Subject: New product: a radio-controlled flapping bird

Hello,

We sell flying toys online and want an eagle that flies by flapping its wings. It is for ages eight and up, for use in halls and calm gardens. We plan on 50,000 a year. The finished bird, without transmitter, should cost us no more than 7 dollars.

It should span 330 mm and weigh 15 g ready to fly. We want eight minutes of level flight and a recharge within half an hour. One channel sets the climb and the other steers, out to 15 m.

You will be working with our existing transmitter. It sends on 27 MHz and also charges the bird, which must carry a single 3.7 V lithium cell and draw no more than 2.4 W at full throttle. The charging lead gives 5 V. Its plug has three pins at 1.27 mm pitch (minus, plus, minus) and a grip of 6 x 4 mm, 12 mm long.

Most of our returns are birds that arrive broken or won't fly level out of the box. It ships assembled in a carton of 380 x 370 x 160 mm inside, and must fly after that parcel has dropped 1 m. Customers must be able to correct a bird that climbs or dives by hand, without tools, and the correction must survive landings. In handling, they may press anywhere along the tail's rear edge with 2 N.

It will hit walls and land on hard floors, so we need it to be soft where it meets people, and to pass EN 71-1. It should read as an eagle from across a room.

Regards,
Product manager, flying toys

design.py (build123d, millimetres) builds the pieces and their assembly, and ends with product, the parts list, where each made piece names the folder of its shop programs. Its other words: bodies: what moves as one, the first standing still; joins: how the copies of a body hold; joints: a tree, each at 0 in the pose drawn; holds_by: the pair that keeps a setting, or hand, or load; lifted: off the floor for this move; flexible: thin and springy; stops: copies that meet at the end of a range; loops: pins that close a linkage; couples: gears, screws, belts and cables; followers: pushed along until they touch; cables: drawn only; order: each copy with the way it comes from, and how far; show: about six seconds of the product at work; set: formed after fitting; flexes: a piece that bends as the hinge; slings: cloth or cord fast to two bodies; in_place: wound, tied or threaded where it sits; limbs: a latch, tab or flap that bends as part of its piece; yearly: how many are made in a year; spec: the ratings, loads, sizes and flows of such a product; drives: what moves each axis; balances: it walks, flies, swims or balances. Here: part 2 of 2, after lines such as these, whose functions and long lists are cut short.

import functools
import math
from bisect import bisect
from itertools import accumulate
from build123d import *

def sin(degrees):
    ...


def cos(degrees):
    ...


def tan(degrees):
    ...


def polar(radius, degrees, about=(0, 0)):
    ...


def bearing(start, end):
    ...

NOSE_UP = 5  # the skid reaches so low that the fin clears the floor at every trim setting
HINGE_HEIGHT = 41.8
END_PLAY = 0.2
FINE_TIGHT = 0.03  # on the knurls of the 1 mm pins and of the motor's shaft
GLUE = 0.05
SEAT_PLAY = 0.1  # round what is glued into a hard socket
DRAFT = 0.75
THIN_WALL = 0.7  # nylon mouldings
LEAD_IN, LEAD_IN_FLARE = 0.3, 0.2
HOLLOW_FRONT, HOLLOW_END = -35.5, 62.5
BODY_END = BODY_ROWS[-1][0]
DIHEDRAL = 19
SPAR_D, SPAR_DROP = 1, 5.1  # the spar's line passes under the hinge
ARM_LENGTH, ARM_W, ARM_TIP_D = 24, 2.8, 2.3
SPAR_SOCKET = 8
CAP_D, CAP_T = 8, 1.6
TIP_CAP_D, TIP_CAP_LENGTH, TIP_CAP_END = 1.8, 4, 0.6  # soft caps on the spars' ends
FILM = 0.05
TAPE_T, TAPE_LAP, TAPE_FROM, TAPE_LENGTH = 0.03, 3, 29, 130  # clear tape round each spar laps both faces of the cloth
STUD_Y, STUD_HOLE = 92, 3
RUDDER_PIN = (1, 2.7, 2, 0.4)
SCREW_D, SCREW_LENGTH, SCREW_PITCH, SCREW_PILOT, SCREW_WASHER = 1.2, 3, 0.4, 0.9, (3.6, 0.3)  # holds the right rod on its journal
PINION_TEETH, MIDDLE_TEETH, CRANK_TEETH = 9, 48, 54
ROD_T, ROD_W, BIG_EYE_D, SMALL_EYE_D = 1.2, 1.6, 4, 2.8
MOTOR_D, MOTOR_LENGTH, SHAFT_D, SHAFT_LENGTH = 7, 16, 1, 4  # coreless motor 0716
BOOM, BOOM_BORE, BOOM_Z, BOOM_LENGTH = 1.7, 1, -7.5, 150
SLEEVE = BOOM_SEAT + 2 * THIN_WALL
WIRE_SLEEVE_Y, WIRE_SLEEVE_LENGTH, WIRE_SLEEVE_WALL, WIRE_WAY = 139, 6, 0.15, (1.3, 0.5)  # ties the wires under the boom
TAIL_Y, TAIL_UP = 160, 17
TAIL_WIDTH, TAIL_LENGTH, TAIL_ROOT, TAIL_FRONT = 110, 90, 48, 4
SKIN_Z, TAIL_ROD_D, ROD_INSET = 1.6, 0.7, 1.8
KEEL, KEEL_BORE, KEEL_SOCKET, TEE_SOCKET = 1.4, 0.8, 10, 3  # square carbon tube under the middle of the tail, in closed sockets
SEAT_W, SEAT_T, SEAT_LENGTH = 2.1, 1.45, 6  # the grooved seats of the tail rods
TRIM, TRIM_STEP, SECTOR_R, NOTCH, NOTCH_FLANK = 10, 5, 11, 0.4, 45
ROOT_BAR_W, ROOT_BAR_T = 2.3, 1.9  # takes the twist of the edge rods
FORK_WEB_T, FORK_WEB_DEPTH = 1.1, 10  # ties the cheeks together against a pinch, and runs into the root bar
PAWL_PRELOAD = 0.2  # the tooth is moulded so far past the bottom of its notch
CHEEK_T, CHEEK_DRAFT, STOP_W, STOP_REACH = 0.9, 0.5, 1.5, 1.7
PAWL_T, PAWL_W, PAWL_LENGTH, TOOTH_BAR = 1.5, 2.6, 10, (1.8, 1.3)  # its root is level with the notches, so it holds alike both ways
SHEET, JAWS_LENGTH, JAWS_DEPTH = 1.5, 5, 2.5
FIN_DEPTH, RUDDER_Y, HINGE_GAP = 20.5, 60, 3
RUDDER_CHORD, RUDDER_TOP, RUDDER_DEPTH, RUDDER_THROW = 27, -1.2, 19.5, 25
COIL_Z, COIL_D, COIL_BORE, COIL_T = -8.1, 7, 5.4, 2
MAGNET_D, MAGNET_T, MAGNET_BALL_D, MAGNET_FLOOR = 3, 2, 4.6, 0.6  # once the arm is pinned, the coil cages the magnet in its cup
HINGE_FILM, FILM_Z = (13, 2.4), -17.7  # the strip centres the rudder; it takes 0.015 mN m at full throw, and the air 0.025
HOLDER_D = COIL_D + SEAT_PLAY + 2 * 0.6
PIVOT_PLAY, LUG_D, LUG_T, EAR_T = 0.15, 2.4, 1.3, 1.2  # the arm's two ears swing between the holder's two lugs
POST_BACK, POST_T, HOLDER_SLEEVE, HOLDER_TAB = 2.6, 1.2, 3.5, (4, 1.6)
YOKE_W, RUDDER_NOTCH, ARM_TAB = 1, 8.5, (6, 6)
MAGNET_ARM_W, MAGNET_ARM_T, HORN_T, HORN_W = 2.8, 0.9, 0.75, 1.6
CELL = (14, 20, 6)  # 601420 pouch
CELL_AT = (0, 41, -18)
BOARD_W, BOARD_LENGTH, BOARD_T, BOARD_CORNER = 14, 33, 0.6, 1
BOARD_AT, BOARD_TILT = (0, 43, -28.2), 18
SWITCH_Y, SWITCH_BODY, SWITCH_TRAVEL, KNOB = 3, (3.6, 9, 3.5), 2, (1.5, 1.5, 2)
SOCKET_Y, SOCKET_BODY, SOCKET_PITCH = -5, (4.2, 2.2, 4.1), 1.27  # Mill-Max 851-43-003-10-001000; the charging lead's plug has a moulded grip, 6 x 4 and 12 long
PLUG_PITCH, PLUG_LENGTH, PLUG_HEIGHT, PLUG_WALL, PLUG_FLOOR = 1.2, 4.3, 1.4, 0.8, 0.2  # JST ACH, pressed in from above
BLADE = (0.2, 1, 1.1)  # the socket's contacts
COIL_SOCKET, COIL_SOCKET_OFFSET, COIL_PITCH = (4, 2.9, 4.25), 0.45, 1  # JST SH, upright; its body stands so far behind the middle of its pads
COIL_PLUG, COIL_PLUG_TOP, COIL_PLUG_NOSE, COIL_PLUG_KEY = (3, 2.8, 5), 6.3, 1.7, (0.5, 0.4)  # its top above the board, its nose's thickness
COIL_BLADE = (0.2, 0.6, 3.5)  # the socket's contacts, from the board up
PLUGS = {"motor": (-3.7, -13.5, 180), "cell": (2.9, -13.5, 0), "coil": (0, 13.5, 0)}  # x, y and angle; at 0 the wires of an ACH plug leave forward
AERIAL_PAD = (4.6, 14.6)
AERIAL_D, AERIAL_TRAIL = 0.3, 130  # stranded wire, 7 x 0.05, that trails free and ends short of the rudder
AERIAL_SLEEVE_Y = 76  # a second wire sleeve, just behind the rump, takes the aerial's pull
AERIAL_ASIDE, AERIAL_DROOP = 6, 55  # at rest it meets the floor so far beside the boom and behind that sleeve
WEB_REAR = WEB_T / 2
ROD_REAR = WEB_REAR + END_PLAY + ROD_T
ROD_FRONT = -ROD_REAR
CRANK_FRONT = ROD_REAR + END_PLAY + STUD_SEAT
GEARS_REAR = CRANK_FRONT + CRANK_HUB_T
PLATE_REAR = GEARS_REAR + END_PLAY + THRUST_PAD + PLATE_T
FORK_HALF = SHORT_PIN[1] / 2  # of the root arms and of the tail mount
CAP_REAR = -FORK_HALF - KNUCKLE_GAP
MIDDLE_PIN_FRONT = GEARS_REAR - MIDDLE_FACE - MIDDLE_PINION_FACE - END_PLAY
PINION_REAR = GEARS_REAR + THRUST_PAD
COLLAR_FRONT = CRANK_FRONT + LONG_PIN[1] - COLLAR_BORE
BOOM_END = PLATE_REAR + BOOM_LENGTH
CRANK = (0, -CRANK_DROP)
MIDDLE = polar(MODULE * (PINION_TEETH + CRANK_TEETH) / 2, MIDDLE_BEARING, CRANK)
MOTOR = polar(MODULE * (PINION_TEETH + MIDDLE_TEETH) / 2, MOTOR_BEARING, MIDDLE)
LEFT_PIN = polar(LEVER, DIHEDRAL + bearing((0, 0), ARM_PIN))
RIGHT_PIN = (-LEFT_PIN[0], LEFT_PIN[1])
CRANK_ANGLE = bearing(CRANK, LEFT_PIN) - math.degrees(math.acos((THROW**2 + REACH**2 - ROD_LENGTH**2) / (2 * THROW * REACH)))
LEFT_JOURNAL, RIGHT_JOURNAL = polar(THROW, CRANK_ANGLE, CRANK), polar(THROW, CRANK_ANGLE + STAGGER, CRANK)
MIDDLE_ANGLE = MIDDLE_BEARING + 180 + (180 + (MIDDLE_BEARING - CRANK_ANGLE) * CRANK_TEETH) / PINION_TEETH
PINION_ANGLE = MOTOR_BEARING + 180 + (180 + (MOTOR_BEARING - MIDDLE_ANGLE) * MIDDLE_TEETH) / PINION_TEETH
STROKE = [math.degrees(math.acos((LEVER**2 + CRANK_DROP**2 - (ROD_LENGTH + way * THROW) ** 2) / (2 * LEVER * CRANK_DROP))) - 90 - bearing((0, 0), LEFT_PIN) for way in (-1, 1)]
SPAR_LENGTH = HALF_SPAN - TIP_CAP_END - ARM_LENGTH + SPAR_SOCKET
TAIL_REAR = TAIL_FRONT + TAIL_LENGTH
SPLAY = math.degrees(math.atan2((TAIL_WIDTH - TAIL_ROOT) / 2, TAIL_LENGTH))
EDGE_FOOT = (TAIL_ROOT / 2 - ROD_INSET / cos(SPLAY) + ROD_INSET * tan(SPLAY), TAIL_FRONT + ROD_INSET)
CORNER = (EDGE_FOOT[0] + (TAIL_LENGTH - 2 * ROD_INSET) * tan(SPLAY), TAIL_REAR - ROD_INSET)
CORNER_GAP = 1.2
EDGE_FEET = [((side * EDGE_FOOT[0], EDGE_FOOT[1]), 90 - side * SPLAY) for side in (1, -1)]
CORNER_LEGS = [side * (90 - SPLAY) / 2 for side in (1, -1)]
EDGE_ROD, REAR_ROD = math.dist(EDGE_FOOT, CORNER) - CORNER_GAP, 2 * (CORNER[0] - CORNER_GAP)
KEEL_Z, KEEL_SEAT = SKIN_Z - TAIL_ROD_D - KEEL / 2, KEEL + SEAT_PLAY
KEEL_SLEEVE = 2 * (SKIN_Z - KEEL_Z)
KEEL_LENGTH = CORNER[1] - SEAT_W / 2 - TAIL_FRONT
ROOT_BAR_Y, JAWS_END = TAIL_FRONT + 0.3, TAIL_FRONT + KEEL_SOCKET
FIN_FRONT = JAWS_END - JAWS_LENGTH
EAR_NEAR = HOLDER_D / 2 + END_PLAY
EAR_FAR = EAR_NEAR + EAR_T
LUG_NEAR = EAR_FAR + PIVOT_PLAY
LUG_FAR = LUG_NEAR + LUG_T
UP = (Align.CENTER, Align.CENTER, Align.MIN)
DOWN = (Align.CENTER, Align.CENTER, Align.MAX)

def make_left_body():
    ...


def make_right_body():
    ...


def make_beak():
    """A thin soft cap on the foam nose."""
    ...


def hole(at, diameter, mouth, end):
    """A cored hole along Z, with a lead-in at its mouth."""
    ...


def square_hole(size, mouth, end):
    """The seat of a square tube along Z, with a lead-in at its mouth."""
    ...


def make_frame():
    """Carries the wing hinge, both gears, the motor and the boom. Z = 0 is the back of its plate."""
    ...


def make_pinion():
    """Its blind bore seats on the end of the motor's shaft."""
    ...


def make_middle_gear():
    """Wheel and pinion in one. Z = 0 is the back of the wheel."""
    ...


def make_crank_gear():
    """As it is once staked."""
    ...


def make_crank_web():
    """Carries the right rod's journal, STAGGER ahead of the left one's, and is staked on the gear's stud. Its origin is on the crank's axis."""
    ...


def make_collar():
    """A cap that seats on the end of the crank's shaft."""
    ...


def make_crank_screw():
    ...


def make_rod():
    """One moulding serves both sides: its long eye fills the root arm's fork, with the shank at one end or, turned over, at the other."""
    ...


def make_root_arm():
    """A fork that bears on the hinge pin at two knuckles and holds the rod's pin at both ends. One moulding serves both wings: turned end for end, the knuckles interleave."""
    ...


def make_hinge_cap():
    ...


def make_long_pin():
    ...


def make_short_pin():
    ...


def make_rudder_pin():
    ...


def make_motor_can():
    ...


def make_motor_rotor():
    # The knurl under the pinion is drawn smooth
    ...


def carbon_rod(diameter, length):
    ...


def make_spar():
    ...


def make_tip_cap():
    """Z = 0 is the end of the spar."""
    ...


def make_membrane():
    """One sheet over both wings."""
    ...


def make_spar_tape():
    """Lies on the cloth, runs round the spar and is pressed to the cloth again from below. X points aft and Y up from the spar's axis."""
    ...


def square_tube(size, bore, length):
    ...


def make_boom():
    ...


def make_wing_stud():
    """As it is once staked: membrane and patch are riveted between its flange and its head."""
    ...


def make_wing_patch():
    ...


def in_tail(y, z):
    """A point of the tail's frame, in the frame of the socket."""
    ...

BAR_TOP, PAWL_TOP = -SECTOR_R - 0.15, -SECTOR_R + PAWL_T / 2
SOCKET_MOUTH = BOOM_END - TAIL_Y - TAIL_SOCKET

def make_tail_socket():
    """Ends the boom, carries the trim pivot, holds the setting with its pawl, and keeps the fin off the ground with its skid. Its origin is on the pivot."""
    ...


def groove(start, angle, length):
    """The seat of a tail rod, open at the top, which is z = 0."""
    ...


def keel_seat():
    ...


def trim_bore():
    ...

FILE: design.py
def make_tail_mount():
    """The tail's root: a socket for the keel, a bar with seats for the rods, jaws for the fin, and a fork whose cheeks are notched for the pawl and end in its stops."""
    keel_under, jaw = SKIN_Z - KEEL_SLEEVE, (SHEET + GLUE) / 2
    stop = TRIM + math.degrees(math.atan2(TOOTH_BAR[0] / 2, PAWL_PRELOAD - BAR_TOP))
    horn, half = SECTOR_R + STOP_REACH, SECTOR_R * sin(stop) + STOP_W
    with BuildPart() as cheek:
        with BuildSketch(Plane.YZ.offset(FORK_HALF - CHEEK_T)):
            with BuildLine():
                fore, aft = ([polar(SECTOR_R, -90 + side * stop), polar(horn, -90 + side * stop), (side * half, -horn * cos(stop))] for side in (-1, 1))
                Polyline(*aft, (half + 0.1, -4), (ROOT_BAR_Y + ROOT_BAR_W - 0.2, SKIN_Z - ROOT_BAR_T), (ROOT_BAR_Y + ROOT_BAR_W - 0.1, SKIN_Z), (-half - 0.15, SKIN_Z), *fore[::-1])
                ThreePointArc(fore[0], (0, -SECTOR_R), aft[0])
            make_face()
            with PolarLocations(SECTOR_R - NOTCH, 2 * TRIM // TRIM_STEP + 1, -90 - TRIM, 2 * TRIM, endpoint=True):
                Polygon((0, 0), *[(NOTCH + 0.02, side * (NOTCH + 0.02) * tan(NOTCH_FLANK)) for side in (-1, 1)], align=None, mode=Mode.SUBTRACT)
        extrude(amount=CHEEK_T)
        draft(cheek.faces().filter_by(Plane.YZ), Plane.XY.offset(SKIN_Z), -CHEEK_DRAFT)
    with BuildPart() as mount:
        with BuildSketch(Plane.XY.offset(SKIN_Z)):
            with Locations((0, ROOT_BAR_Y)):
                Rectangle(2 * EDGE_FOOT[0] - SEAT_W / 2, ROOT_BAR_W, align=(Align.CENTER, Align.MIN))
        extrude(amount=-ROOT_BAR_T, taper=DRAFT)
        with BuildSketch(Plane.XY.offset(SKIN_Z)):
            for foot, angle in EDGE_FEET:
                with Locations(Location(polar(SEAT_LENGTH / 2 - 0.6, angle, foot), angle)):
                    RectangleRounded(SEAT_LENGTH + 1.2, SEAT_W, 0.4)
        extrude(amount=-SEAT_T)
        with BuildSketch(Plane.XY.offset(SKIN_Z)):
            with Locations((0, half - 0.3)):
                Rectangle(2 * FORK_HALF - CHEEK_T, FORK_WEB_T)
        extrude(amount=-FORK_WEB_DEPTH, taper=CHEEK_DRAFT)
        add(cheek.part)
        add(mirror(cheek.part, Plane.YZ, mode=Mode.PRIVATE))
        # The keel's socket, and under it the jaws, which run forward to the fork's web
        with BuildSketch(Plane.XZ.offset(-JAWS_END)):
            with Locations((0, SKIN_Z)):
                Rectangle(KEEL_SLEEVE + 0.3, KEEL_SLEEVE + JAWS_DEPTH, align=(Align.CENTER, Align.MAX))
            slot = [(jaw, keel_under), (jaw, keel_under - JAWS_DEPTH + LEAD_IN), (jaw + LEAD_IN_FLARE, keel_under - JAWS_DEPTH)]
            Polygon(*[(-x, z) for x, z in slot], *slot[::-1], align=None, mode=Mode.SUBTRACT)
        extrude(amount=JAWS_END - half + 0.4)
        add(keel_seat(), mode=Mode.SUBTRACT)
        for foot, angle in EDGE_FEET:
            add(Pos(0, 0, SKIN_Z) * groove(foot, angle, SEAT_LENGTH + 1), mode=Mode.SUBTRACT)
        add(trim_bore(), mode=Mode.SUBTRACT)
    return mount.part


def make_tail_corner():
    """Joins an edge rod to the rear rod. X halves the corner, and z = 0 bears on the skin."""
    with BuildPart() as corner:
        with BuildSketch():
            Circle(SEAT_W / 2)
            for angle in CORNER_LEGS:
                Rectangle(SEAT_LENGTH, SEAT_W, rotation=angle, align=(Align.MIN, Align.CENTER))
        extrude(amount=-SEAT_T)
        for angle in CORNER_LEGS:
            add(groove(polar(CORNER_GAP, angle), angle, SEAT_LENGTH), mode=Mode.SUBTRACT)
    return corner.part


def tee_seat():
    return Pos(0, 0, KEEL_Z - SKIN_Z) * Rot(90, 0, 0) * square_hole(KEEL_SEAT, SEAT_W / 2 + TEE_SOCKET, SEAT_W / 2)


def make_tail_tee():
    """Joins the keel to the rear rod, which lies along X. Z = 0 bears on the skin."""
    with BuildPart() as tee:
        Box(SEAT_LENGTH, SEAT_W, SEAT_T, align=DOWN)
        Box(KEEL_SLEEVE, SEAT_W / 2 + TEE_SOCKET, KEEL_SLEEVE, align=(Align.CENTER, Align.MAX, Align.MAX))
        add(tee_seat(), mode=Mode.SUBTRACT)
        add(groove((-SEAT_LENGTH / 2, 0), 0, SEAT_LENGTH), mode=Mode.SUBTRACT)
    return tee.part


def make_edge_rod():
    return carbon_rod(TAIL_ROD_D, EDGE_ROD)


def make_rear_rod():
    return carbon_rod(TAIL_ROD_D, REAR_ROD)


def make_keel():
    return square_tube(KEEL, KEEL_BORE, KEEL_LENGTH)


# Outlines of the die-cut pieces: x, y and the radius of each corner
FIN_TOP, FIN_SHOULDER, FIN_REAR = KEEL_Z - KEEL / 2, SKIN_Z - KEEL_SLEEVE, RUDDER_Y - POST_BACK
HEEL_Z, HEEL_Y, SLEEVE_Y = FILM_Z + HINGE_FILM[1] / 2 + 0.5, RUDDER_Y - HINGE_GAP / 2, RUDDER_Y - POST_BACK + POST_T - HOLDER_SLEEVE
TONGUE_HALF = MAGNET_ARM_W / 2 + SEAT_PLAY
TAIL_SKIN = [(TAIL_ROOT / 2, TAIL_FRONT, 0.5), (TAIL_WIDTH / 2, TAIL_REAR, 0.5), (-TAIL_WIDTH / 2, TAIL_REAR, 0.5), (-TAIL_ROOT / 2, TAIL_FRONT, 0.5)]
FIN = [(FIN_FRONT, FIN_SHOULDER, 0.5), (FIN_FRONT, -5, 2), (26, -17, 25), (HEEL_Y, -FIN_DEPTH, 1.5), (HEEL_Y, HEEL_Z, 0.5), (FIN_REAR, HEEL_Z, 0.5), (FIN_REAR, FIN_SHOULDER, 0.5),
       (SLEEVE_Y - 0.5, FIN_SHOULDER, 0.5), (SLEEVE_Y - 2, FIN_TOP, 0.5), (JAWS_END + 2, FIN_TOP, 0.5), (JAWS_END + 0.5, FIN_SHOULDER, 0.5)]
RUDDER = [(POST_BACK, RUDDER_TOP, 0.5), (POST_BACK, COIL_Z + TONGUE_HALF, 0.5), (RUDDER_NOTCH, COIL_Z + TONGUE_HALF, 0.5), (RUDDER_NOTCH, COIL_Z - TONGUE_HALF, 0.5), (POST_BACK, COIL_Z - TONGUE_HALF, 0.5),
          (POST_BACK, HEEL_Z, 0.5), (HINGE_GAP / 2, HEEL_Z, 0.5), (HINGE_GAP / 2, -RUDDER_DEPTH, 0.5), (RUDDER_CHORD - 2, -RUDDER_DEPTH, 8), (RUDDER_CHORD, RUDDER_TOP, 2)]
FILM_HINGE = [(x * HINGE_FILM[0] / 2, y * HINGE_FILM[1] / 2, 0.5) for x, y in ((-1, -1), (1, -1), (1, 1), (-1, 1))]


def die_cut(outline, thickness):
    with BuildPart() as piece:
        with BuildSketch():
            Polygon(*[corner[:2] for corner in outline], align=None)
            for x, y, radius in outline:
                fillet(vertices().sort_by_distance((x, y, 0))[0], radius)
        extrude(amount=thickness, dir=(0, 0, 1))
    return piece.part


def make_tail_skin():
    return die_cut(TAIL_SKIN, FILM)


def make_fin():
    return die_cut(FIN, SHEET)


def make_rudder():
    return die_cut(RUDDER, SHEET)


def make_film_hinge():
    return die_cut(FILM_HINGE, FILM)


def lug_holes():
    return [Rot(side * 90, 0, 0) * hole((0, 0), RUDDER_PIN[0] - FINE_TIGHT, LUG_FAR, LUG_NEAR) for side in (1, -1)]


def ear_holes():
    return [Rot(side * 90, 0, 0) * hole((0, 0), RUDDER_PIN[0] + PIVOT_PLAY, EAR_FAR, EAR_NEAR) for side in (1, -1)]


def make_coil_holder():
    """The rudder's post: a sleeve on the keel, a cup for the coil between two lugs for the pivot, two tabs that lie on the fin, and two horns that stop the magnet arm. Z points aft and Y down."""
    seat, keel = (COIL_D + SEAT_PLAY) / 2, (-SHEET / 2, COIL_Z - KEEL_Z)
    back, post_face = COIL_T / 2 + THIN_WALL, POST_T - POST_BACK
    horn_end = ((seat + 0.08) * cos(RUDDER_THROW) - MAGNET_ARM_T / 2) / sin(RUDDER_THROW)
    with BuildPart() as holder:
        with Locations((0, 0, -back)):
            Cylinder(HOLDER_D / 2, COIL_T + THIN_WALL, align=UP)
        add(hole((0, 0), 2 * seat, COIL_T / 2, 0), mode=Mode.SUBTRACT)
        with Locations((0, 0, -POST_BACK)):
            Box(LUG_D, 2 * LUG_FAR, POST_T, align=UP)
        with BuildSketch(Plane.XY.offset(post_face)):
            with Locations(keel):
                RectangleRounded(KEEL_SLEEVE, KEEL_SLEEVE, 0.3)
        extrude(amount=-HOLDER_SLEEVE)
        for near in (LUG_NEAR, -LUG_FAR):
            with BuildSketch(Plane.XZ.offset(near)):
                Circle(LUG_D / 2)
                Rectangle(LUG_D, POST_BACK, align=(Align.CENTER, Align.MAX))
            extrude(amount=LUG_T)
        with BuildSketch(Plane.XY.offset(-POST_BACK)):
            with GridLocations(0, 2 * EAR_NEAR, 1, 2):
                Rectangle(THIN_WALL + 0.1, HOLDER_TAB[1], align=(Align.MIN, Align.CENTER))
        extrude(amount=-HOLDER_TAB[0], taper=DRAFT)
        with BuildSketch(Plane.XY.offset(COIL_T / 2)) as horns:
            with GridLocations(2 * seat + HORN_T, 0, 2, 1):
                Rectangle(HORN_T, HORN_W)
        extrude(horns.sketch, horn_end - COIL_T / 2, taper=DRAFT)
        extrude(horns.sketch, -COIL_T - THIN_WALL)
        Cylinder(seat, COIL_T, mode=Mode.SUBTRACT)
        Cylinder(COIL_BORE / 2 + 0.1, 2 * POST_BACK, mode=Mode.SUBTRACT)
        add(Pos(keel) * square_hole(KEEL_SEAT, post_face - HOLDER_SLEEVE, post_face), mode=Mode.SUBTRACT)
        add(lug_holes(), mode=Mode.SUBTRACT)
    return holder.part


def make_coil():
    with BuildPart() as coil:
        Cylinder(COIL_D / 2, COIL_T)
        Cylinder(COIL_BORE / 2, COIL_T, mode=Mode.SUBTRACT)
    return coil.part


def make_magnet():
    with BuildPart() as magnet:
        Cylinder(MAGNET_D / 2, MAGNET_T, align=UP)
        chamfer(magnet.edges().filter_by(GeomType.CIRCLE), 0.15)
    return magnet.part


def make_magnet_arm():
    """A cup that holds the magnet on the hinge line inside the coil, a yoke with the pivot's two ears, and a tongue that fills the rudder's notch. X points aft, and z = 0 lies on the rudder."""
    with BuildPart() as arm:
        Sphere(MAGNET_BALL_D / 2, rotation=(0, 0, 180))
        with Locations((0, 0, MAGNET_T / 2)):
            Box(MAGNET_BALL_D, MAGNET_BALL_D, MAGNET_T + MAGNET_FLOOR, align=DOWN, mode=Mode.INTERSECT)
        with BuildSketch():
            Rectangle(RUDDER_NOTCH, MAGNET_ARM_W, align=(Align.MIN, Align.CENTER))
            with Locations((POST_BACK, 0)):
                Rectangle(YOKE_W, 2 * EAR_FAR, align=(Align.MAX, Align.CENTER))
            with GridLocations(0, EAR_NEAR + EAR_FAR, 1, 2):
                Rectangle(POST_BACK, EAR_T, align=(Align.MIN, Align.CENTER))
        extrude(amount=MAGNET_ARM_T / 2, both=True)
        with GridLocations(0, EAR_NEAR + EAR_FAR, 1, 2):
            Cylinder(LUG_D / 2, EAR_T, rotation=(90, 0, 0))
        with BuildSketch():
            with Locations((RUDDER_NOTCH - 0.7, 0)):
                RectangleRounded(*ARM_TAB, 0.6, align=(Align.MIN, Align.CENTER))
        extrude(amount=THIN_WALL)
        add(hole((0, 0), MAGNET_D + SEAT_PLAY, MAGNET_T / 2, -MAGNET_T / 2), mode=Mode.SUBTRACT)
        add(ear_holes(), mode=Mode.SUBTRACT)
    return arm.part


# ---------------------------------------------------------------- electrics


def make_cell():
    with BuildPart() as cell:
        Box(*CELL)
        fillet(cell.edges().filter_by(Axis.Y), 1.2)
    return cell.part


def make_wire_sleeve():
    """Ties the coil's wires to the boom, and behind the rump the aerial too."""
    # It is tape, wound on once the wires are laid; its turns are drawn as one wall
    with BuildPart() as sleeve:
        with BuildSketch(Plane.XZ):
            with Locations((0, -WIRE_WAY[1] / 2)):
                RectangleRounded(BOOM + GLUE + 2 * WIRE_SLEEVE_WALL, BOOM + GLUE + WIRE_WAY[1] + 2 * WIRE_SLEEVE_WALL, 2 * WIRE_SLEEVE_WALL)
                Rectangle(WIRE_WAY[0], BOOM + GLUE + WIRE_WAY[1], mode=Mode.SUBTRACT)
            Rectangle(BOOM + GLUE, BOOM + GLUE, mode=Mode.SUBTRACT)
        extrude(amount=WIRE_SLEEVE_LENGTH / 2, both=True)
    return sleeve.part


def make_board():
    with BuildPart() as board:
        with BuildSketch():
            RectangleRounded(BOARD_W, BOARD_LENGTH, BOARD_CORNER)
        extrude(amount=BOARD_T)
    return board.part


def make_switch_case():
    """Hangs under the board, which is z = 0."""
    with BuildPart() as case:
        Box(*SWITCH_BODY, align=DOWN)
        with Locations((0, 0, -1)):
            Box(KNOB[0] + 1.1, KNOB[1] + 2 + SWITCH_TRAVEL, SWITCH_BODY[2] - 1.4, align=DOWN, mode=Mode.SUBTRACT)
            Box(KNOB[0] + 0.1, KNOB[1] + 0.1 + SWITCH_TRAVEL, SWITCH_BODY[2], align=DOWN, mode=Mode.SUBTRACT)
    return case.part


def make_switch_slider():
    with BuildPart() as slider:
        with Locations((0, 0, -1.05)):
            Box(KNOB[0] + 1, KNOB[1] + 2, SWITCH_BODY[2] - 1.5, align=DOWN)
            Box(KNOB[0], KNOB[1], SWITCH_BODY[2] + KNOB[2] - 1.05, align=DOWN)
    return slider.part


def make_charge_socket():
    """Three turned contacts, sunk in their insulator: minus, plus, minus, so that the plug fits either way round."""
    with BuildPart() as socket:
        Box(*SOCKET_BODY, align=DOWN)
        for k in (-1, 0, 1):
            add(hole((k * SOCKET_PITCH, 0), 0.55, -SOCKET_BODY[2], -1), mode=Mode.SUBTRACT)
    return socket.part


def lead_plug(poles, grip=FINE_TIGHT):
    """The plug of a lead inside the body: its contacts grip the socket's blades, and the rib on its nose keys it. The wires leave toward -Y, and z = 0 is the board."""
    width = poles * PLUG_PITCH + 0.2
    with BuildPart() as plug:
        with BuildSketch(Plane.XY.offset(PLUG_FLOOR)):
            with Locations((0, -PLUG_WALL / 2)):
                Rectangle(width, PLUG_LENGTH - PLUG_WALL)
            with Locations((width / 4, PLUG_LENGTH / 2 - PLUG_WALL)):
                Rectangle(PLUG_WALL, PLUG_WALL)
        extrude(amount=PLUG_HEIGHT - PLUG_FLOOR)
        with GridLocations(PLUG_PITCH, 0, poles, 1):
            Box(BLADE[0] - grip, *BLADE[1:], align=UP, mode=Mode.SUBTRACT)
    return plug.part


def lead_socket(poles):
    # The side latches are left out
    with BuildPart() as socket:
        Box(poles * PLUG_PITCH + 0.2 + 2 * PLUG_WALL, PLUG_LENGTH, PLUG_HEIGHT, align=UP)
        add(lead_plug(poles, grip=0), mode=Mode.SUBTRACT)
    return socket.part


def make_lead_plug():
    return lead_plug(2)


def make_lead_socket():
    return lead_socket(2)


def make_cell_plug():
    return lead_plug(3)


def make_cell_socket():
    return lead_socket(3)


def coil_plug(grip=FINE_TIGHT):
    """Of another series than the motor's plug, so that neither mates with the other's socket. The rib on its nose keys it. The wires leave upward, and z = 0 is the board."""
    with BuildPart() as plug:
        with BuildSketch(Plane.XY.offset(COIL_SOCKET[2])):
            with Locations((0, COIL_SOCKET_OFFSET)):
                Rectangle(*COIL_PLUG[:2])
        extrude(amount=COIL_PLUG_TOP - COIL_SOCKET[2])
        with BuildSketch(Plane.XY.offset(COIL_PLUG_TOP)):
            with Locations((0, COIL_SOCKET_OFFSET)):
                Rectangle(COIL_PLUG[0], COIL_PLUG_NOSE)
            with Locations((0, COIL_SOCKET_OFFSET - COIL_PLUG_NOSE / 2)):
                Rectangle(*COIL_PLUG_KEY, align=(Align.CENTER, Align.MAX))
        extrude(amount=-COIL_PLUG[2])
        with Locations((0, COIL_SOCKET_OFFSET)):
            with GridLocations(COIL_PITCH, 0, 2, 1):
                Box(COIL_BLADE[0] - grip, *COIL_BLADE[1:], align=UP, mode=Mode.SUBTRACT)
    return plug.part


def make_coil_plug():
    return coil_plug()


def make_coil_socket():
    # The solder tabs are left out
    with BuildPart() as socket:
        with Locations((0, COIL_SOCKET_OFFSET)):
            Box(*COIL_SOCKET, align=UP)
        add(coil_plug(grip=0), mode=Mode.SUBTRACT)
    return socket.part


# ---------------------------------------------------------------- places

BIRD = Pos(0, 0, HINGE_HEIGHT) * Rot(-NOSE_UP, 0, 0)
TAIL_PIVOT = BIRD * Pos(0, TAIL_Y, BOOM_Z)
TAIL = TAIL_PIVOT * Rot(TAIL_UP, 0, 0)
RUDDER_HINGE = TAIL * Pos(SHEET / 2, RUDDER_Y, COIL_Z)
BOARD = BIRD * Pos(BOARD_AT) * Rot(BOARD_TILT, 0, 0)
SIDEWAYS = Location(Plane.YZ)
OVER = Rot(180, 0, 0)


def drive(at, y, angle=0):
    """A place on one of the drive's axes, with Z forward."""
    return BIRD * Location(Plane.XZ) * Pos(*at, -y) * Rot(0, 0, angle)


LEFT_WING = drive((0, 0), 0, DIHEDRAL)
RIGHT_WING = drive((0, 0), 0, -DIHEDRAL) * Rot(0, 180, 0)
IN_SOCKET = Location((ARM_LENGTH - SPAR_SOCKET, -SPAR_DROP, 0), (0, 90, 0))


def plugged(lead):
    x, y, angle = PLUGS[lead]
    return BOARD * Pos(x, y, BOARD_T) * Rot(0, 0, angle)


def on_spar(side):
    """The middle of a spar's tape, with X aft and Y square to the wing."""
    return BIRD * Rot(0, -side * DIHEDRAL, 0) * Pos(side * (TAPE_FROM + TAPE_LENGTH / 2), 0, -SPAR_DROP) * SIDEWAYS


def tail_rod(start, angle):
    return TAIL * Pos(*start, SKIN_Z - TAIL_ROD_D / 2) * Rot(0, 0, angle) * Rot(0, 90, 0)


def point(place, *xyz):
    return list((place * Pos(*xyz or (0, 0, 0))).position)


def way(place, *xyz):
    return list((place * Pos(*xyz)).position - place.position)


if __name__ == "__main__":
    long_pin, short_pin, rudder_pin, rod, arm, spar = make_long_pin(), make_short_pin(), make_rudder_pin(), make_rod(), make_root_arm(), make_spar()
    edge_rod, corner, tape, tip_cap = make_edge_rod(), make_tail_corner(), make_spar_tape(), make_tip_cap()
    wire_sleeve = make_wire_sleeve()
    assembly = Compound(children=[
        BIRD * make_left_body(),  # Left body-1
        BIRD * make_right_body(),  # Right body-1
        BIRD * make_beak(),  # Beak-1
        drive((0, 0), PLATE_REAR) * make_frame(),  # Frame-1
        drive(MOTOR, PLATE_REAR) * make_motor_can(),  # Motor can-1
        drive(MOTOR, PLATE_REAR) * make_motor_rotor(),  # Motor rotor-1
        drive(MOTOR, PINION_REAR, PINION_ANGLE) * make_pinion(),  # Pinion-1
        drive(MIDDLE, GEARS_REAR, MIDDLE_ANGLE) * make_middle_gear(),  # Middle gear-1
        drive(MIDDLE, MIDDLE_PIN_FRONT) * short_pin,  # Short pin-1
        drive(CRANK, CRANK_FRONT, CRANK_ANGLE) * make_crank_gear(),  # Crank gear-1
        drive(CRANK, CRANK_FRONT) * long_pin,  # Long pin-1
        drive(CRANK, COLLAR_FRONT) * OVER * make_collar(),  # Collar-1
        drive(CRANK, WEB_REAR, CRANK_ANGLE) * make_crank_web(),  # Crank web-1
        drive(RIGHT_JOURNAL, ROD_FRONT - END_PLAY) * make_crank_screw(),  # Crank screw-1
        drive(LEFT_JOURNAL, ROD_REAR, bearing(LEFT_JOURNAL, LEFT_PIN)) * rod,  # Rod-1
        drive(RIGHT_JOURNAL, ROD_FRONT, bearing(RIGHT_JOURNAL, RIGHT_PIN)) * OVER * rod,  # Rod-2
        *[wing * arm for wing in (LEFT_WING, RIGHT_WING)],  # Root arm
        *[wing * IN_SOCKET * spar for wing in (LEFT_WING, RIGHT_WING)],  # Spar
        *[wing * IN_SOCKET * Pos(0, 0, SPAR_LENGTH) * tip_cap for wing in (LEFT_WING, RIGHT_WING)],  # Tip cap
        *[drive(pin, FORK_HALF) * OVER * short_pin for pin in (LEFT_PIN, RIGHT_PIN)],  # Short pin
        drive((0, 0), CAP_REAR) * make_hinge_cap(),  # Hinge cap-1
        drive((0, 0), CAP_REAR - CAP_T) * long_pin,  # Long pin-2
        BIRD * make_membrane(),  # Membrane-1
        *[on_spar(side) * tape for side in (1, -1)],  # Spar tape
        BIRD * Pos(0, STUD_Y, FILM) * make_wing_patch(),  # Wing patch-1
        drive((0, BOOM_Z), BOOM_END) * make_boom(),  # Boom-1
        BIRD * Pos(0, STUD_Y, BOOM_Z) * make_wing_stud(),  # Wing stud-1
        *[BIRD * Pos(0, y, BOOM_Z) * wire_sleeve for y in (WIRE_SLEEVE_Y, AERIAL_SLEEVE_Y)],  # Wire sleeve
        TAIL_PIVOT * make_tail_socket(),  # Tail socket-1
        TAIL * make_tail_mount(),  # Tail mount-1
        TAIL * Pos(FORK_HALF, 0, 0) * SIDEWAYS * short_pin,  # Short pin-4
        *[tail_rod(foot, angle) * edge_rod for foot, angle in EDGE_FEET],  # Edge rod
        tail_rod((-REAR_ROD / 2, CORNER[1]), 0) * make_rear_rod(),  # Rear rod-1
        *[TAIL * Pos(side * CORNER[0], CORNER[1], SKIN_Z) * Rot(0, 0, -90 - side * (90 + SPLAY) / 2) * corner for side in (1, -1)],  # Tail corner
        TAIL * Pos(0, TAIL_FRONT, KEEL_Z) * Rot(-90, 0, 0) * make_keel(),  # Keel-1
        TAIL * Pos(0, CORNER[1], SKIN_Z) * make_tail_tee(),  # Tail tee-1
        TAIL * Pos(0, 0, SKIN_Z) * make_tail_skin(),  # Tail skin-1
        TAIL * Pos(-SHEET / 2, 0, 0) * SIDEWAYS * make_fin(),  # Fin-1
        TAIL * Pos(-SHEET / 2, RUDDER_Y, 0) * SIDEWAYS * make_rudder(),  # Rudder-1
        RUDDER_HINGE * Pos(0, 0, FILM_Z - COIL_Z) * SIDEWAYS * make_film_hinge(),  # Film hinge-1
        *[RUDDER_HINGE * end * Pos(0, 0, LUG_FAR) * rudder_pin for end in (Location(), OVER)],  # Rudder pin
        RUDDER_HINGE * Rot(-90, 0, 0) * make_coil_holder(),  # Coil holder-1
        RUDDER_HINGE * Rot(-90, 0, 0) * make_coil(),  # Coil-1
        RUDDER_HINGE * SIDEWAYS * make_magnet_arm(),  # Magnet arm-1
        RUDDER_HINGE * Pos(-MAGNET_T / 2, 0, 0) * SIDEWAYS * make_magnet(),  # Magnet-1
        BIRD * Pos(CELL_AT) * make_cell(),  # Cell-1
        BOARD * make_board(),  # Board-1
        BOARD * Pos(0, SWITCH_Y, 0) * make_switch_case(),  # Switch case-1
        BOARD * Pos(0, SWITCH_Y + SWITCH_TRAVEL / 2, 0) * make_switch_slider(),  # Switch slider-1
        BOARD * Pos(0, SOCKET_Y, 0) * make_charge_socket(),  # Charge socket-1
        plugged("motor") * make_lead_socket(),  # Lead socket-1
        plugged("motor") * make_lead_plug(),  # Lead plug-1
        plugged("coil") * make_coil_socket(),  # Coil socket-1
        plugged("coil") * make_coil_plug(),  # Coil plug-1
        plugged("cell") * make_cell_socket(),  # Cell socket-1
        plugged("cell") * make_cell_plug(),  # Cell plug-1
    ])

# Electrics. Main rail: the cell, 3.7 V, 80 mAh, 0.5 A in level flight (8 minutes), 0.65 A at full throttle and 1.4 A at a stall,
#   by the red and black leads to plug BT1 (2 A). Its own protection circuit cuts off when it is flat, overcharged or shorted.
#   Radio rail: 2.8 V, 1 mA, from regulator U3, which keeps the motor's ripple from the 27 MHz detector and its amplifier.
#   Charge socket J2: 5 V from the transmitter's lead, through diode D2 to charger U5, which gives 0.27 A up to 4.2 V (20 minutes).
#     U5 reads the cell's thermistor by the yellow lead and charges only between 0 and 45 C. Unplugged, the socket is dead.
#   Slide switch SW1: opens the main rail at the P-channel MOSFET Q4, which stops motor, coil and receiver.
#   Motor: MOSFET Q3 (5 A) with freewheel diode D1, from plug J3 (2 A) by the red and blue leads. The decoder reads its current at
#     shunt R9, and after 0.3 s of a stall keeps it off until the throttle has been closed.
#   Rudder coil: 60 ohms, 62 mA, H-bridge U2 (1.8 A), from plug J4 (1 A) by two enamelled wires along the boom, soldered into its contacts.
#   Aerial: from pad J5 of the detector, out through the rump and a wire sleeve, from which it trails free. There are no flight sensors, brakes or encoders.


def pole(lead, k, poles):
    """A wire that arrives at its ACH plug."""
    return ["body", point(plugged(lead), (k - (poles - 1) / 2) * PLUG_PITCH, -PLUG_LENGTH / 2, PLUG_HEIGHT / 2 + PLUG_FLOOR), way(plugged(lead), 0, 1, -0.5)]


def motor_lead(k, colour):
    """A loop over the plug leaves slack to press it in."""
    x = MOTOR[0] + (k - 0.5) * 2.4
    return {"d": 0.6, "finish": colour, "through": [
        ["body", point(BIRD, x, PLATE_REAR + MOTOR_LENGTH, MOTOR[1] + 1.6), way(BIRD, 0, 1, 0)],
        ["body", point(plugged("motor"), (0.5 - k) * PLUG_PITCH, -PLUG_LENGTH / 2, 5.5), way(BOARD, 0, 1, 0)],
        ["body", point(plugged("motor"), (0.5 - k) * PLUG_PITCH, -PLUG_LENGTH / 2 - 2.2, 3.2), way(BOARD, 0, 0, -1)],
        pole("motor", 1 - k, 2)]}


def cell_lead(k, colour):
    x, front = PLUGS["cell"][0] + (k - 1) * PLUG_PITCH, CELL_AT[1] - CELL[1] / 2
    return {"d": 0.6, "finish": colour, "through": [
        ["body", point(BIRD, x, front, CELL_AT[2]), way(BIRD, 0, -1, 0)],
        ["body", point(BIRD, x, front - 7.5, CELL_AT[2] - 8), way(BIRD, 0, 0, -1)],
        pole("cell", k, 3)]}


def along_boom(x):
    """Under the boom, round the wing stud and through the wire sleeve."""
    stations = [(HOLLOW_END - 1, 0), (BODY_END, 0), (STUD_Y - 6.5, 0), (STUD_Y, 0.8), (STUD_Y + 6.5, 0), (WIRE_SLEEVE_Y - WIRE_SLEEVE_LENGTH, 0), (WIRE_SLEEVE_Y + WIRE_SLEEVE_LENGTH / 2 + 0.5, 0)]
    return [["body", point(BIRD, x, y, BOOM_Z - BOOM / 2 - 0.3 - drop), way(BIRD, 0, 1, 0)] for y, drop in stations]


def coil_wire(k):
    """It passes outside the trim's fork in a slack bow, and runs along the fin."""
    x = SHEET / 2 + 0.15
    return {"d": 0.1, "finish": "copper", "through": [
        ["body", point(plugged("coil"), (k - 0.5) * COIL_PITCH, COIL_SOCKET_OFFSET, COIL_PLUG_TOP), way(BOARD, 0, 0, 1)],
        ["body", point(BIRD, -0.35 + 0.2 * k, HOLLOW_END - 4, -13), way(BIRD, 0, 0.2, 1)],
        *along_boom(-0.35 + 0.2 * k),
        ["body", point(TAIL_PIVOT, SLEEVE / 2 + 0.4, SOCKET_MOUTH - 0.5, -1.5 - k * 0.3), way(BIRD, 0.6, 1, 0)],
        ["body", point(TAIL_PIVOT, FORK_HALF + 1.2, SOCKET_MOUTH / 2, -3.5 - k * 0.3), way(BIRD, 0.2, 1, 0)],
        ["tail", point(TAIL, FORK_HALF + 0.6, ROOT_BAR_Y, -3 - k * 0.3), way(TAIL, 0, 1, -0.1)],
        ["tail", point(TAIL, x, 20, -7 - k * 0.3), way(TAIL, 0, 1, -0.1)],
        ["tail", point(TAIL, x, 48, COIL_Z + 1 - 2 * k), way(TAIL, 0, 1, 0)],
        ["tail", point(RUDDER_HINGE, COIL_BORE / 2 + 0.05, -COIL_T / 2, 0.3 - 0.6 * k), way(TAIL, 0, 1, 0)]]}


def aerial():
    """It hangs from its sleeve, away from the boom and the coil's wires, which would screen it."""
    mouth = point(BIRD, AERIAL_D, AERIAL_SLEEVE_Y + WIRE_SLEEVE_LENGTH / 2 + 0.5, BOOM_Z - BOOM / 2 - AERIAL_D)
    lands = [AERIAL_ASIDE, mouth[1] + AERIAL_DROOP, AERIAL_D / 2]
    end = [AERIAL_ASIDE, lands[1] + AERIAL_TRAIL - math.dist(mouth, lands), AERIAL_D / 2]
    return {"d": AERIAL_D, "finish": "white plastic", "through": [
        ["body", point(BOARD, *AERIAL_PAD, BOARD_T), way(BOARD, 0, 0, 1)],
        ["body", point(BIRD, 1.5, HOLLOW_END - 4, -13), way(BIRD, -0.3, 0.3, 1)],
        *along_boom(AERIAL_D)[:2],
        ["body", mouth, way(BIRD, 0, 1, 0)],
        *[["body", place, [0, 1, 0]] for place in (lands, end)]]}


def moulded(folder, material, finish):
    return {"folder": folder, "material": material, "finish": finish}


def carbon(name, area, length):
    return {"bought": f"pultruded carbon {name} x {length:.0f}", "material": "carbon fibre", "finish": "black plastic", "grams": round(area * length * 0.00155, 2)}


MOTOR_NAME = "coreless motor 0716, 3.7 V 1.1 W, 21000 rpm at 0.5 mN m, knurled shaft"
SWITCH_NAME = "slide switch DPDT JS202011JCQN, 6 V 0.3 A"
AHEAD, AFT, ABOVE = way(BIRD, 0, -1, 0), way(BIRD, 0, 1, 0), way(BIRD, 0, 0, 1)
LEFT, RIGHT = [1, 0, 0], [-1, 0, 0]
TAIL_ABOVE, TAIL_BELOW, TAIL_AFT = way(TAIL, 0, 0, 1), way(TAIL, 0, 0, -1), way(TAIL, 0, 1, 0)
BOARD_ABOVE, BOARD_BELOW = way(BOARD, 0, 0, 1), way(BOARD, 0, 0, -1)

product = {
    "name": "Radio-controlled ornithopter",
    "yearly": 50000,
    "pieces": {
        "Left body": moulded("left_body", "foam", "#f1eee4 plastic"),
        "Right body": moulded("right_body", "foam", "#f1eee4 plastic"),
        "Beak": moulded("beak", "TPE", "#ee5a0c plastic"),
        "Frame": moulded("frame", "PA6", "black plastic"),
        "Pinion": moulded("pinion", "PA6", "#e6dfc8 plastic"),
        "Middle gear": moulded("middle_gear", "PA6", "#e6dfc8 plastic"),
        "Crank gear": {**moulded("crank_gear", "acetal (POM)", "white plastic"), "set": True},
        "Crank web": moulded("crank_web", "acetal (POM)", "white plastic"),
        "Collar": moulded("collar", "acetal (POM)", "white plastic"),
        "Rod": moulded("rod", "PA6", "black plastic"),
        "Root arm": moulded("root_arm", "PA6", "black plastic"),
        "Hinge cap": moulded("hinge_cap", "acetal (POM)", "black plastic"),
        "Wing stud": {**moulded("wing_stud", "PA6", "#e6dfc8 plastic"), "set": True},
        "Tail socket": moulded("tail_socket", "PA6", "black plastic"),
        "Tail mount": moulded("tail_mount", "PA6", "black plastic"),
        "Tail corner": moulded("tail_corner", "PA6", "black plastic"),
        "Tail tee": moulded("tail_tee", "PA6", "black plastic"),
        "Coil holder": moulded("coil_holder", "PA6", "black plastic"),
        "Magnet arm": moulded("magnet_arm", "PA6", "black plastic"),
        "Long pin": {"folder": "long_pin", "material": "stainless steel 304", "finish": "stainless steel"},
        "Short pin": {"folder": "short_pin", "material": "stainless steel 304", "finish": "stainless steel"},
        "Rudder pin": {"folder": "rudder_pin", "material": "stainless steel 304", "finish": "stainless steel"},
        "Wing patch": {"folder": "wing_patch", "material": "PET", "finish": "clear", "flexible": True},
        "Membrane": {"folder": "membrane", "material": "fabric", "finish": "#dcc9a3 plastic", "flexible": True},
        "Tail skin": {"folder": "tail_skin", "material": "fabric", "finish": "#e4dcc4 plastic", "flexible": True},
        "Film hinge": {"folder": "film_hinge", "material": "PET", "finish": "clear", "flexible": True},
        "Fin": {"folder": "fin", "material": "foam", "finish": "#f1eee4 plastic"},
        "Rudder": {"folder": "rudder", "material": "foam", "finish": "#f1eee4 plastic"},
        "Board": {"folder": "board", "material": "FR4", "finish": "green plastic"},
        "Spar": carbon(f"rod {SPAR_D}", math.pi / 4 * SPAR_D**2, SPAR_LENGTH),
        "Boom": carbon(f"square tube {BOOM} x {BOOM}", BOOM**2 - math.pi / 4 * BOOM_BORE**2, BOOM_LENGTH),
        "Edge rod": carbon(f"rod {TAIL_ROD_D}", math.pi / 4 * TAIL_ROD_D**2, EDGE_ROD),
        "Rear rod": carbon(f"rod {TAIL_ROD_D}", math.pi / 4 * TAIL_ROD_D**2, REAR_ROD),
        "Keel": carbon(f"square tube {KEEL} x {KEEL}", KEEL**2 - math.pi / 4 * KEEL_BORE**2, KEEL_LENGTH),
        "Motor can": {"bought": MOTOR_NAME, "material": "steel", "finish": "nickel", "grams": 2.5},
        "Motor rotor": {"bought": MOTOR_NAME, "material": "steel", "finish": "stainless steel", "grams": 0.1},
        "Coil": {"bought": "air-cored actuator coil 7 x 5.4 x 2, 60 ohms, 3.7 V", "material": "copper", "finish": "copper", "grams": 0.13},
        "Tip cap": {"bought": f"dipped vinyl end cap for {SPAR_D} mm rod, {TIP_CAP_LENGTH} long", "material": "PVC", "finish": "black plastic", "grams": 0.01},
        "Spar tape": {"bought": f"clear polyester tape 9 x {TAPE_T}, {TAPE_LENGTH} long", "material": "PET", "finish": "clear", "flexible": True, "grams": 0.05},
        "Crank screw": {"bought": f"washer-head screw for plastics {SCREW_D} x {SCREW_LENGTH}, cross recess", "material": "steel", "finish": "zinc steel", "grams": 0.07,
                        "threads": [{"male": True, "d": SCREW_D, "pitch": -SCREW_PITCH, "from": [0, 0, 0], "to": [0, 0, -SCREW_LENGTH]}]},
        "Wire sleeve": {"bought": f"black polyester tape {WIRE_SLEEVE_LENGTH} wide, three turns", "material": "PET", "finish": "black plastic", "flexible": True, "grams": 0.01},
        "Magnet": {"bought": f"MAGNET {MAGNET_D}x{MAGNET_T}"},
        "Cell": {"bought": "lithium-polymer cell 601420, 3.7 V 80 mAh, 20C discharge, 4C charge, with protection circuit and 10k thermistor", "material": "pouch cell", "finish": "aluminium", "grams": 2.2},
        "Switch case": {"bought": SWITCH_NAME, "material": "PA6", "finish": "nickel", "grams": 0.17},
        "Switch slider": {"bought": SWITCH_NAME, "material": "PA6", "finish": "black plastic", "grams": 0.03},
        "Charge socket": {"bought": "socket Mill-Max 851-43-003-10-001000, 3 turned contacts, 1.27 pitch, 3 A, 1000 matings", "material": "PA6", "finish": "black plastic", "grams": 0.1},
        "Lead socket": {"bought": "header JST BM02B-ACHSS, 2 poles, 2 A", "material": "PA6", "finish": "#e6dfc8 plastic", "grams": 0.03},
        "Lead plug": {"bought": "plug JST ACHR-02V-S, 2 poles, 2 A", "material": "PA6", "finish": "white plastic", "grams": 0.02},
        "Coil socket": {"bought": "header JST BM02B-SRSS-TB, 2 poles, 1 A", "material": "PA6", "finish": "#e6dfc8 plastic", "grams": 0.06},
        "Coil plug": {"bought": "plug JST SHR-02V-S, 2 poles, 1 A", "material": "PA6", "finish": "white plastic", "grams": 0.04},
        "Cell socket": {"bought": "header JST BM03B-ACHSS, 3 poles, 2 A", "material": "PA6", "finish": "#e6dfc8 plastic", "grams": 0.04},
        "Cell plug": {"bought": "plug JST ACHR-03V-S, 3 poles, 2 A", "material": "PA6", "finish": "white plastic", "grams": 0.03},
    },
    "bodies": {
        "body": ["Frame-1"],
        "rotor": ["Motor rotor-1", "Pinion-1"],
        "middle gear": ["Middle gear-1"],
        "crank": ["Crank gear-1", "Long pin-1", "Collar-1", "Crank web-1", "Crank screw-1"],
        "left rod": ["Rod-1"],
        "right rod": ["Rod-2"],
        "left wing": ["Root arm-1", "Spar-1", "Tip cap-1", "Short pin-2", "Spar tape-1", "Membrane-1", "Wing patch-1"],
        "right wing": ["Root arm-2", "Spar-2", "Tip cap-2", "Short pin-3", "Spar tape-2"],
        "tail": ["Tail mount-1", "Short pin-4", "Edge rod-1", "Edge rod-2", "Rear rod-1", "Tail corner-1", "Tail corner-2", "Keel-1", "Tail tee-1", "Tail skin-1", "Fin-1", "Film hinge-1", "Coil holder-1", "Coil-1", "Rudder pin-1", "Rudder pin-2"],
        "rudder": ["Rudder-1", "Magnet arm-1", "Magnet-1"],
        "slider": ["Switch slider-1"],
    },
    "joins": [
        ["Motor can-1", "Frame-1", "press"], ["Motor can-1", "Frame-1", "glue"], ["Pinion-1", "Motor rotor-1", "press"], ["Short pin-1", "Frame-1", "press"],
        ["Long pin-1", "Crank gear-1", "press"], ["Collar-1", "Long pin-1", "press"], ["Crank gear-1", "Crank web-1", "stake"],
        ["Long pin-2", "Frame-1", "press"], ["Hinge cap-1", "Long pin-2", "press"],
        ["Short pin-2", "Root arm-1", "press"], ["Short pin-3", "Root arm-2", "press"],
        ["Spar-1", "Root arm-1", "glue"], ["Spar-2", "Root arm-2", "glue"], ["Tip cap-1", "Spar-1", "glue"], ["Tip cap-2", "Spar-2", "glue"],
        ["Membrane-1", "Spar-1", "glue"], ["Membrane-1", "Spar-2", "glue"], *[[f"Spar tape-{k}", piece, "glue"] for k in (1, 2) for piece in (f"Spar-{k}", "Membrane-1")],
        ["Wing stud-1", "Wing patch-1", "stake"], ["Wing patch-1", "Membrane-1", "glue"],
        ["Boom-1", "Frame-1", "glue"], ["Wing stud-1", "Boom-1", "glue"], ["Wire sleeve-1", "Boom-1", "glue"], ["Wire sleeve-2", "Boom-1", "glue"], ["Tail socket-1", "Boom-1", "glue"],
        ["Short pin-4", "Tail mount-1", "press"], ["Keel-1", "Tail mount-1", "glue"], ["Tail skin-1", "Tail mount-1", "glue"], *[["Tail tee-1", piece, "glue"] for piece in ("Keel-1", "Rear rod-1", "Tail skin-1")],
        *[[f"{a}-{k}", b.format(k), "glue"] for k in (1, 2) for a, b in (("Edge rod", "Tail mount-1"), ("Edge rod", "Tail corner-{}"), ("Tail corner", "Rear rod-1"), ("Tail corner", "Tail skin-1"))],
        ["Fin-1", "Keel-1", "glue"], ["Fin-1", "Tail mount-1", "glue"], ["Coil holder-1", "Keel-1", "glue"], ["Coil holder-1", "Fin-1", "glue"], ["Coil-1", "Coil holder-1", "glue"],
        ["Rudder pin-1", "Coil holder-1", "press"], ["Rudder pin-2", "Coil holder-1", "press"], ["Film hinge-1", "Fin-1", "glue"], ["Film hinge-1", "Rudder-1", "glue"],
        ["Magnet-1", "Magnet arm-1", "glue"], ["Magnet arm-1", "Rudder-1", "glue"],
        *[[piece, "Board-1", "solder"] for piece in ("Switch case-1", "Charge socket-1", "Lead socket-1", "Coil socket-1", "Cell socket-1")],
        ["Lead plug-1", "Lead socket-1", "press"], ["Coil plug-1", "Coil socket-1", "press"], ["Cell plug-1", "Cell socket-1", "press"],
        *[[piece, half, "glue"] for half in ("Left body-1", "Right body-1") for piece in ("Boom-1", "Board-1", "Cell-1", "Beak-1")],
        ["Left body-1", "Right body-1", "glue"],
    ],
    "joints": [
        {"name": "crank", "type": "hinge", "on": "body", "moves": "crank", "at": point(drive(CRANK, CRANK_FRONT)), "axis": AHEAD},
        {"name": "middle gear", "type": "hinge", "on": "body", "moves": "middle gear", "at": point(drive(MIDDLE, GEARS_REAR)), "axis": AHEAD},
        {"name": "rotor", "type": "hinge", "on": "body", "moves": "rotor", "at": point(drive(MOTOR, PLATE_REAR)), "axis": AHEAD},
        {"name": "left rod", "type": "hinge", "on": "crank", "moves": "left rod", "at": point(drive(LEFT_JOURNAL, ROD_REAR - ROD_T / 2)), "axis": AHEAD},
        {"name": "right rod", "type": "hinge", "on": "crank", "moves": "right rod", "at": point(drive(RIGHT_JOURNAL, ROD_FRONT + ROD_T / 2)), "axis": AHEAD},
        {"name": "left wing", "type": "hinge", "on": "body", "moves": "left wing", "at": point(BIRD), "axis": AHEAD, "range": STROKE},
        {"name": "right wing", "type": "hinge", "on": "body", "moves": "right wing", "at": point(BIRD), "axis": AFT, "range": STROKE},
        {"name": "tail trim", "type": "hinge", "on": "body", "moves": "tail", "at": point(TAIL), "axis": LEFT, "range": [-TRIM, TRIM], "holds_by": ["pawl", "Tail mount-1"], "lifted": True},
        {"name": "rudder", "type": "hinge", "on": "tail", "moves": "rudder", "at": point(RUDDER_HINGE), "axis": TAIL_ABOVE, "range": [-RUDDER_THROW, RUDDER_THROW], "flexes": "Film hinge-1"},
        {"name": "switch", "type": "slide", "on": "body", "moves": "slider", "at": point(BOARD, 0, SWITCH_Y, -2), "axis": way(BOARD, 0, -1, 0), "range": [0, SWITCH_TRAVEL], "holds_by": ["Switch case-1", "Switch slider-1"]},
    ],
    "stops": [{"joint": "rudder", "at": side * RUDDER_THROW, "between": ["Magnet arm-1", "Coil holder-1"]} for side in (1, -1)],
    "loops": [
        {"between": ["left rod", "left wing"], "at": point(drive(LEFT_PIN, 0)), "axis": AHEAD},
        {"between": ["right rod", "right wing"], "at": point(drive(RIGHT_PIN, 0)), "axis": AHEAD},
    ],
    "couples": [
        {"follows": "middle gear", "drive": "crank", "ratio": -CRANK_TEETH / PINION_TEETH, "between": ["Middle gear-1", "Crank gear-1"]},
        {"follows": "rotor", "drive": "middle gear", "ratio": -MIDDLE_TEETH / PINION_TEETH, "between": ["Pinion-1", "Middle gear-1"]},
    ],
    "limbs": [{"name": "pawl", "of": "Tail socket-1", "box": [[-FORK_HALF - 0.1, in_tail(-PAWL_LENGTH, PAWL_TOP - PAWL_T)[0] + 0.6, -SECTOR_R - 4], [FORK_HALF + 0.1, 5.5, 2 - SECTOR_R]], "at": point(TAIL, 0, -PAWL_LENGTH + 0.6, -SECTOR_R), "axis": [-1, 0, 0], "range": [0, 6]}],
    "followers": [{"joint": "pawl", "between": ["pawl", "Tail mount-1"], "toward": -1}],
    "slings": [["Membrane-1", "left wing", "right wing"], ["Wing patch-1", "left wing", "body"]],
    "drives": [
        # 0.5 mN m at 21,000 rpm and 1.3 mN m at a stall, through 32 to 1 at 75%
        {"joint": "crank", "by": ["Motor can-1", "Motor rotor-1"], "rated": 0.012, "peak": 0.031, "speed": 3940},
        # 26 ampere-turns give 4.9 mT at the magnet, which turns it with 0.065 mN m at full throw
        {"joint": "rudder", "by": ["Coil-1", "Magnet-1"], "rated": 0.00005, "peak": 0.00006, "speed": 250},
    ],
    "balances": True,
    "cables": [
        motor_lead(0, "red plastic"), motor_lead(1, "blue plastic"), cell_lead(0, "red plastic"), cell_lead(1, "black plastic"), cell_lead(2, "yellow plastic"), coil_wire(0), coil_wire(1), aerial(),
    ],
    # Motor, cell and coil come with their leads and plugs, and the aerial is soldered on with the board's parts, so nothing is soldered in the foam.
    # Aerial and coil wires are laid in the open right half and taped behind the rump; only the coil's wires run on along the boom. The wing stud is glued in the boom's jig
    "order": [
        {"group": "motor", "steps": [{"put": ["Motor can-1", "Motor rotor-1"]}, {"put": ["Pinion-1"], "from": AHEAD, "travel": 6}]},
        *[{"group": name, "steps": [{"put": [f"Root arm-{k}"]}, *[{"put": [f"{piece}-{k}"], "from": way(wing, 1, 0, 0), "travel": 12} for piece in ("Spar", "Tip cap")]]}
          for k, name, wing in ((1, "left wing", LEFT_WING), (2, "right wing", RIGHT_WING))],
        {"group": "chassis", "steps": [
            {"put": ["Frame-1"]},
            {"put": ["@motor"], "from": AFT, "travel": 14},
            {"put": ["Middle gear-1"], "from": AHEAD, "travel": 14},
            {"put": ["Short pin-1"], "from": AHEAD, "travel": 14},
            {"put": ["Crank gear-1"], "from": AHEAD, "travel": 14},
            {"put": ["Long pin-1"], "from": AHEAD, "travel": 20},
            {"put": ["Collar-1"], "from": AFT, "travel": 10},
            {"put": ["Rod-1"], "from": AHEAD, "travel": 10},
            {"put": ["Crank web-1"], "from": AHEAD, "travel": 10},
            {"put": ["Rod-2"], "from": AHEAD, "travel": 10},
            {"put": ["Crank screw-1"], "from": AHEAD, "travel": 10},
            {"put": ["@right wing"], "from": ABOVE, "travel": 12},
            {"put": ["@left wing"], "from": ABOVE, "travel": 12},
            {"put": ["Hinge cap-1"], "from": AHEAD, "travel": 10},
            {"put": ["Long pin-2"], "from": AHEAD, "travel": 18},
            {"put": ["Short pin-2", "Short pin-3"], "from": AFT, "travel": 22},
            {"put": ["Boom-1"], "from": AFT, "travel": 20},
            {"put": ["Wing stud-1"], "from": AFT, "travel": 72},
            {"put": ["Tail socket-1"], "from": AFT, "travel": 15}]},
        {"group": "receiver", "steps": [
            {"put": ["Board-1"]},
            {"put": ["Switch case-1", "Switch slider-1"], "from": BOARD_BELOW, "travel": 8},
            {"put": ["Charge socket-1"], "from": BOARD_BELOW, "travel": 8},
            {"put": ["Lead socket-1", "Coil socket-1", "Cell socket-1"], "from": BOARD_ABOVE, "travel": 8}]},
        {"group": "magnet", "steps": [{"put": ["Magnet arm-1"]}, {"put": ["Magnet-1"], "from": LEFT, "travel": 6}]},
        {"group": "actuator", "steps": [
            {"put": ["Coil holder-1"]},
            {"put": ["Coil-1"], "from": TAIL_AFT, "travel": 12},
            {"put": ["@magnet"], "from": TAIL_AFT, "travel": 12},
            {"put": ["Rudder pin-1"], "from": TAIL_ABOVE, "travel": 6},
            {"put": ["Rudder pin-2"], "from": TAIL_BELOW, "travel": 6}]},
        {"group": "tail", "steps": [
            {"put": ["Tail mount-1"]},
            {"put": ["Keel-1"], "from": TAIL_AFT, "travel": 14},
            {"put": ["Fin-1"], "from": TAIL_BELOW, "travel": 12},
            {"put": ["@actuator"], "from": TAIL_AFT, "travel": 44},
            {"put": ["Rudder-1"], "from": TAIL_AFT, "travel": 16},
            {"put": ["Film hinge-1"], "from": LEFT, "travel": 8},
            {"put": ["Tail tee-1"], "from": TAIL_AFT, "travel": 8},
            {"put": ["Edge rod-1", "Edge rod-2"], "from": TAIL_ABOVE, "travel": 6},
            {"put": ["Tail corner-1", "Tail corner-2"], "from": TAIL_BELOW, "travel": 10},
            {"put": ["Rear rod-1"], "from": TAIL_ABOVE, "travel": 6},
            {"put": ["Tail skin-1"], "from": TAIL_ABOVE, "travel": 6}]},
        {"put": ["Right body-1"]},
        {"put": ["@receiver"], "from": LEFT, "travel": 20},
        {"put": ["@chassis"], "from": LEFT, "travel": 30},
        {"put": ["@tail"], "from": TAIL_ABOVE, "travel": 24},
        {"put": ["Short pin-4"], "from": LEFT, "travel": 12},
        {"put": ["Lead plug-1", "Coil plug-1"], "path": [way(BOARD, 0, 0, 4), [20, 0, 0]]},
        {"put": ["Cell-1"], "from": LEFT, "travel": 20},
        {"put": ["Cell plug-1"], "path": [way(BOARD, 0, 0, 3), [20, 0, 0]]},
        {"put": ["Wire sleeve-1", "Wire sleeve-2"], "in_place": "wound"},
        {"put": ["Left body-1"], "from": LEFT, "travel": 40},
        {"put": ["Beak-1"], "from": AHEAD, "travel": 10},
        {"put": ["Membrane-1"], "from": ABOVE, "travel": 60},
        {"put": ["Spar tape-1", "Spar tape-2"], "in_place": "wound"},
        {"put": ["Wing patch-1"], "from": ABOVE, "travel": 10},
    ],
    "show": [
        {"move": {"switch": SWITCH_TRAVEL, "tail trim": TRIM_STEP}, "seconds": 0.6},
        *[{"move": {"crank": 720 * k, "rudder": side * RUDDER_THROW}, "seconds": 1.35, "steady": True} for k, side in enumerate((0, 1, -1, 0), 1)],
    ],
    "spec": {"grams": 15, "volts": 3.7, "watts": 2.4, "run_hours": 0.13,
             # A fingertip sets the trim with 0.5 N and may press it on its stop with 2 N, which the rear rod doesn't yet stand at the corners; a whole hand would break the tail's rods
             "loads": [{"joint": "tail trim", "newtons": 2}]},
}
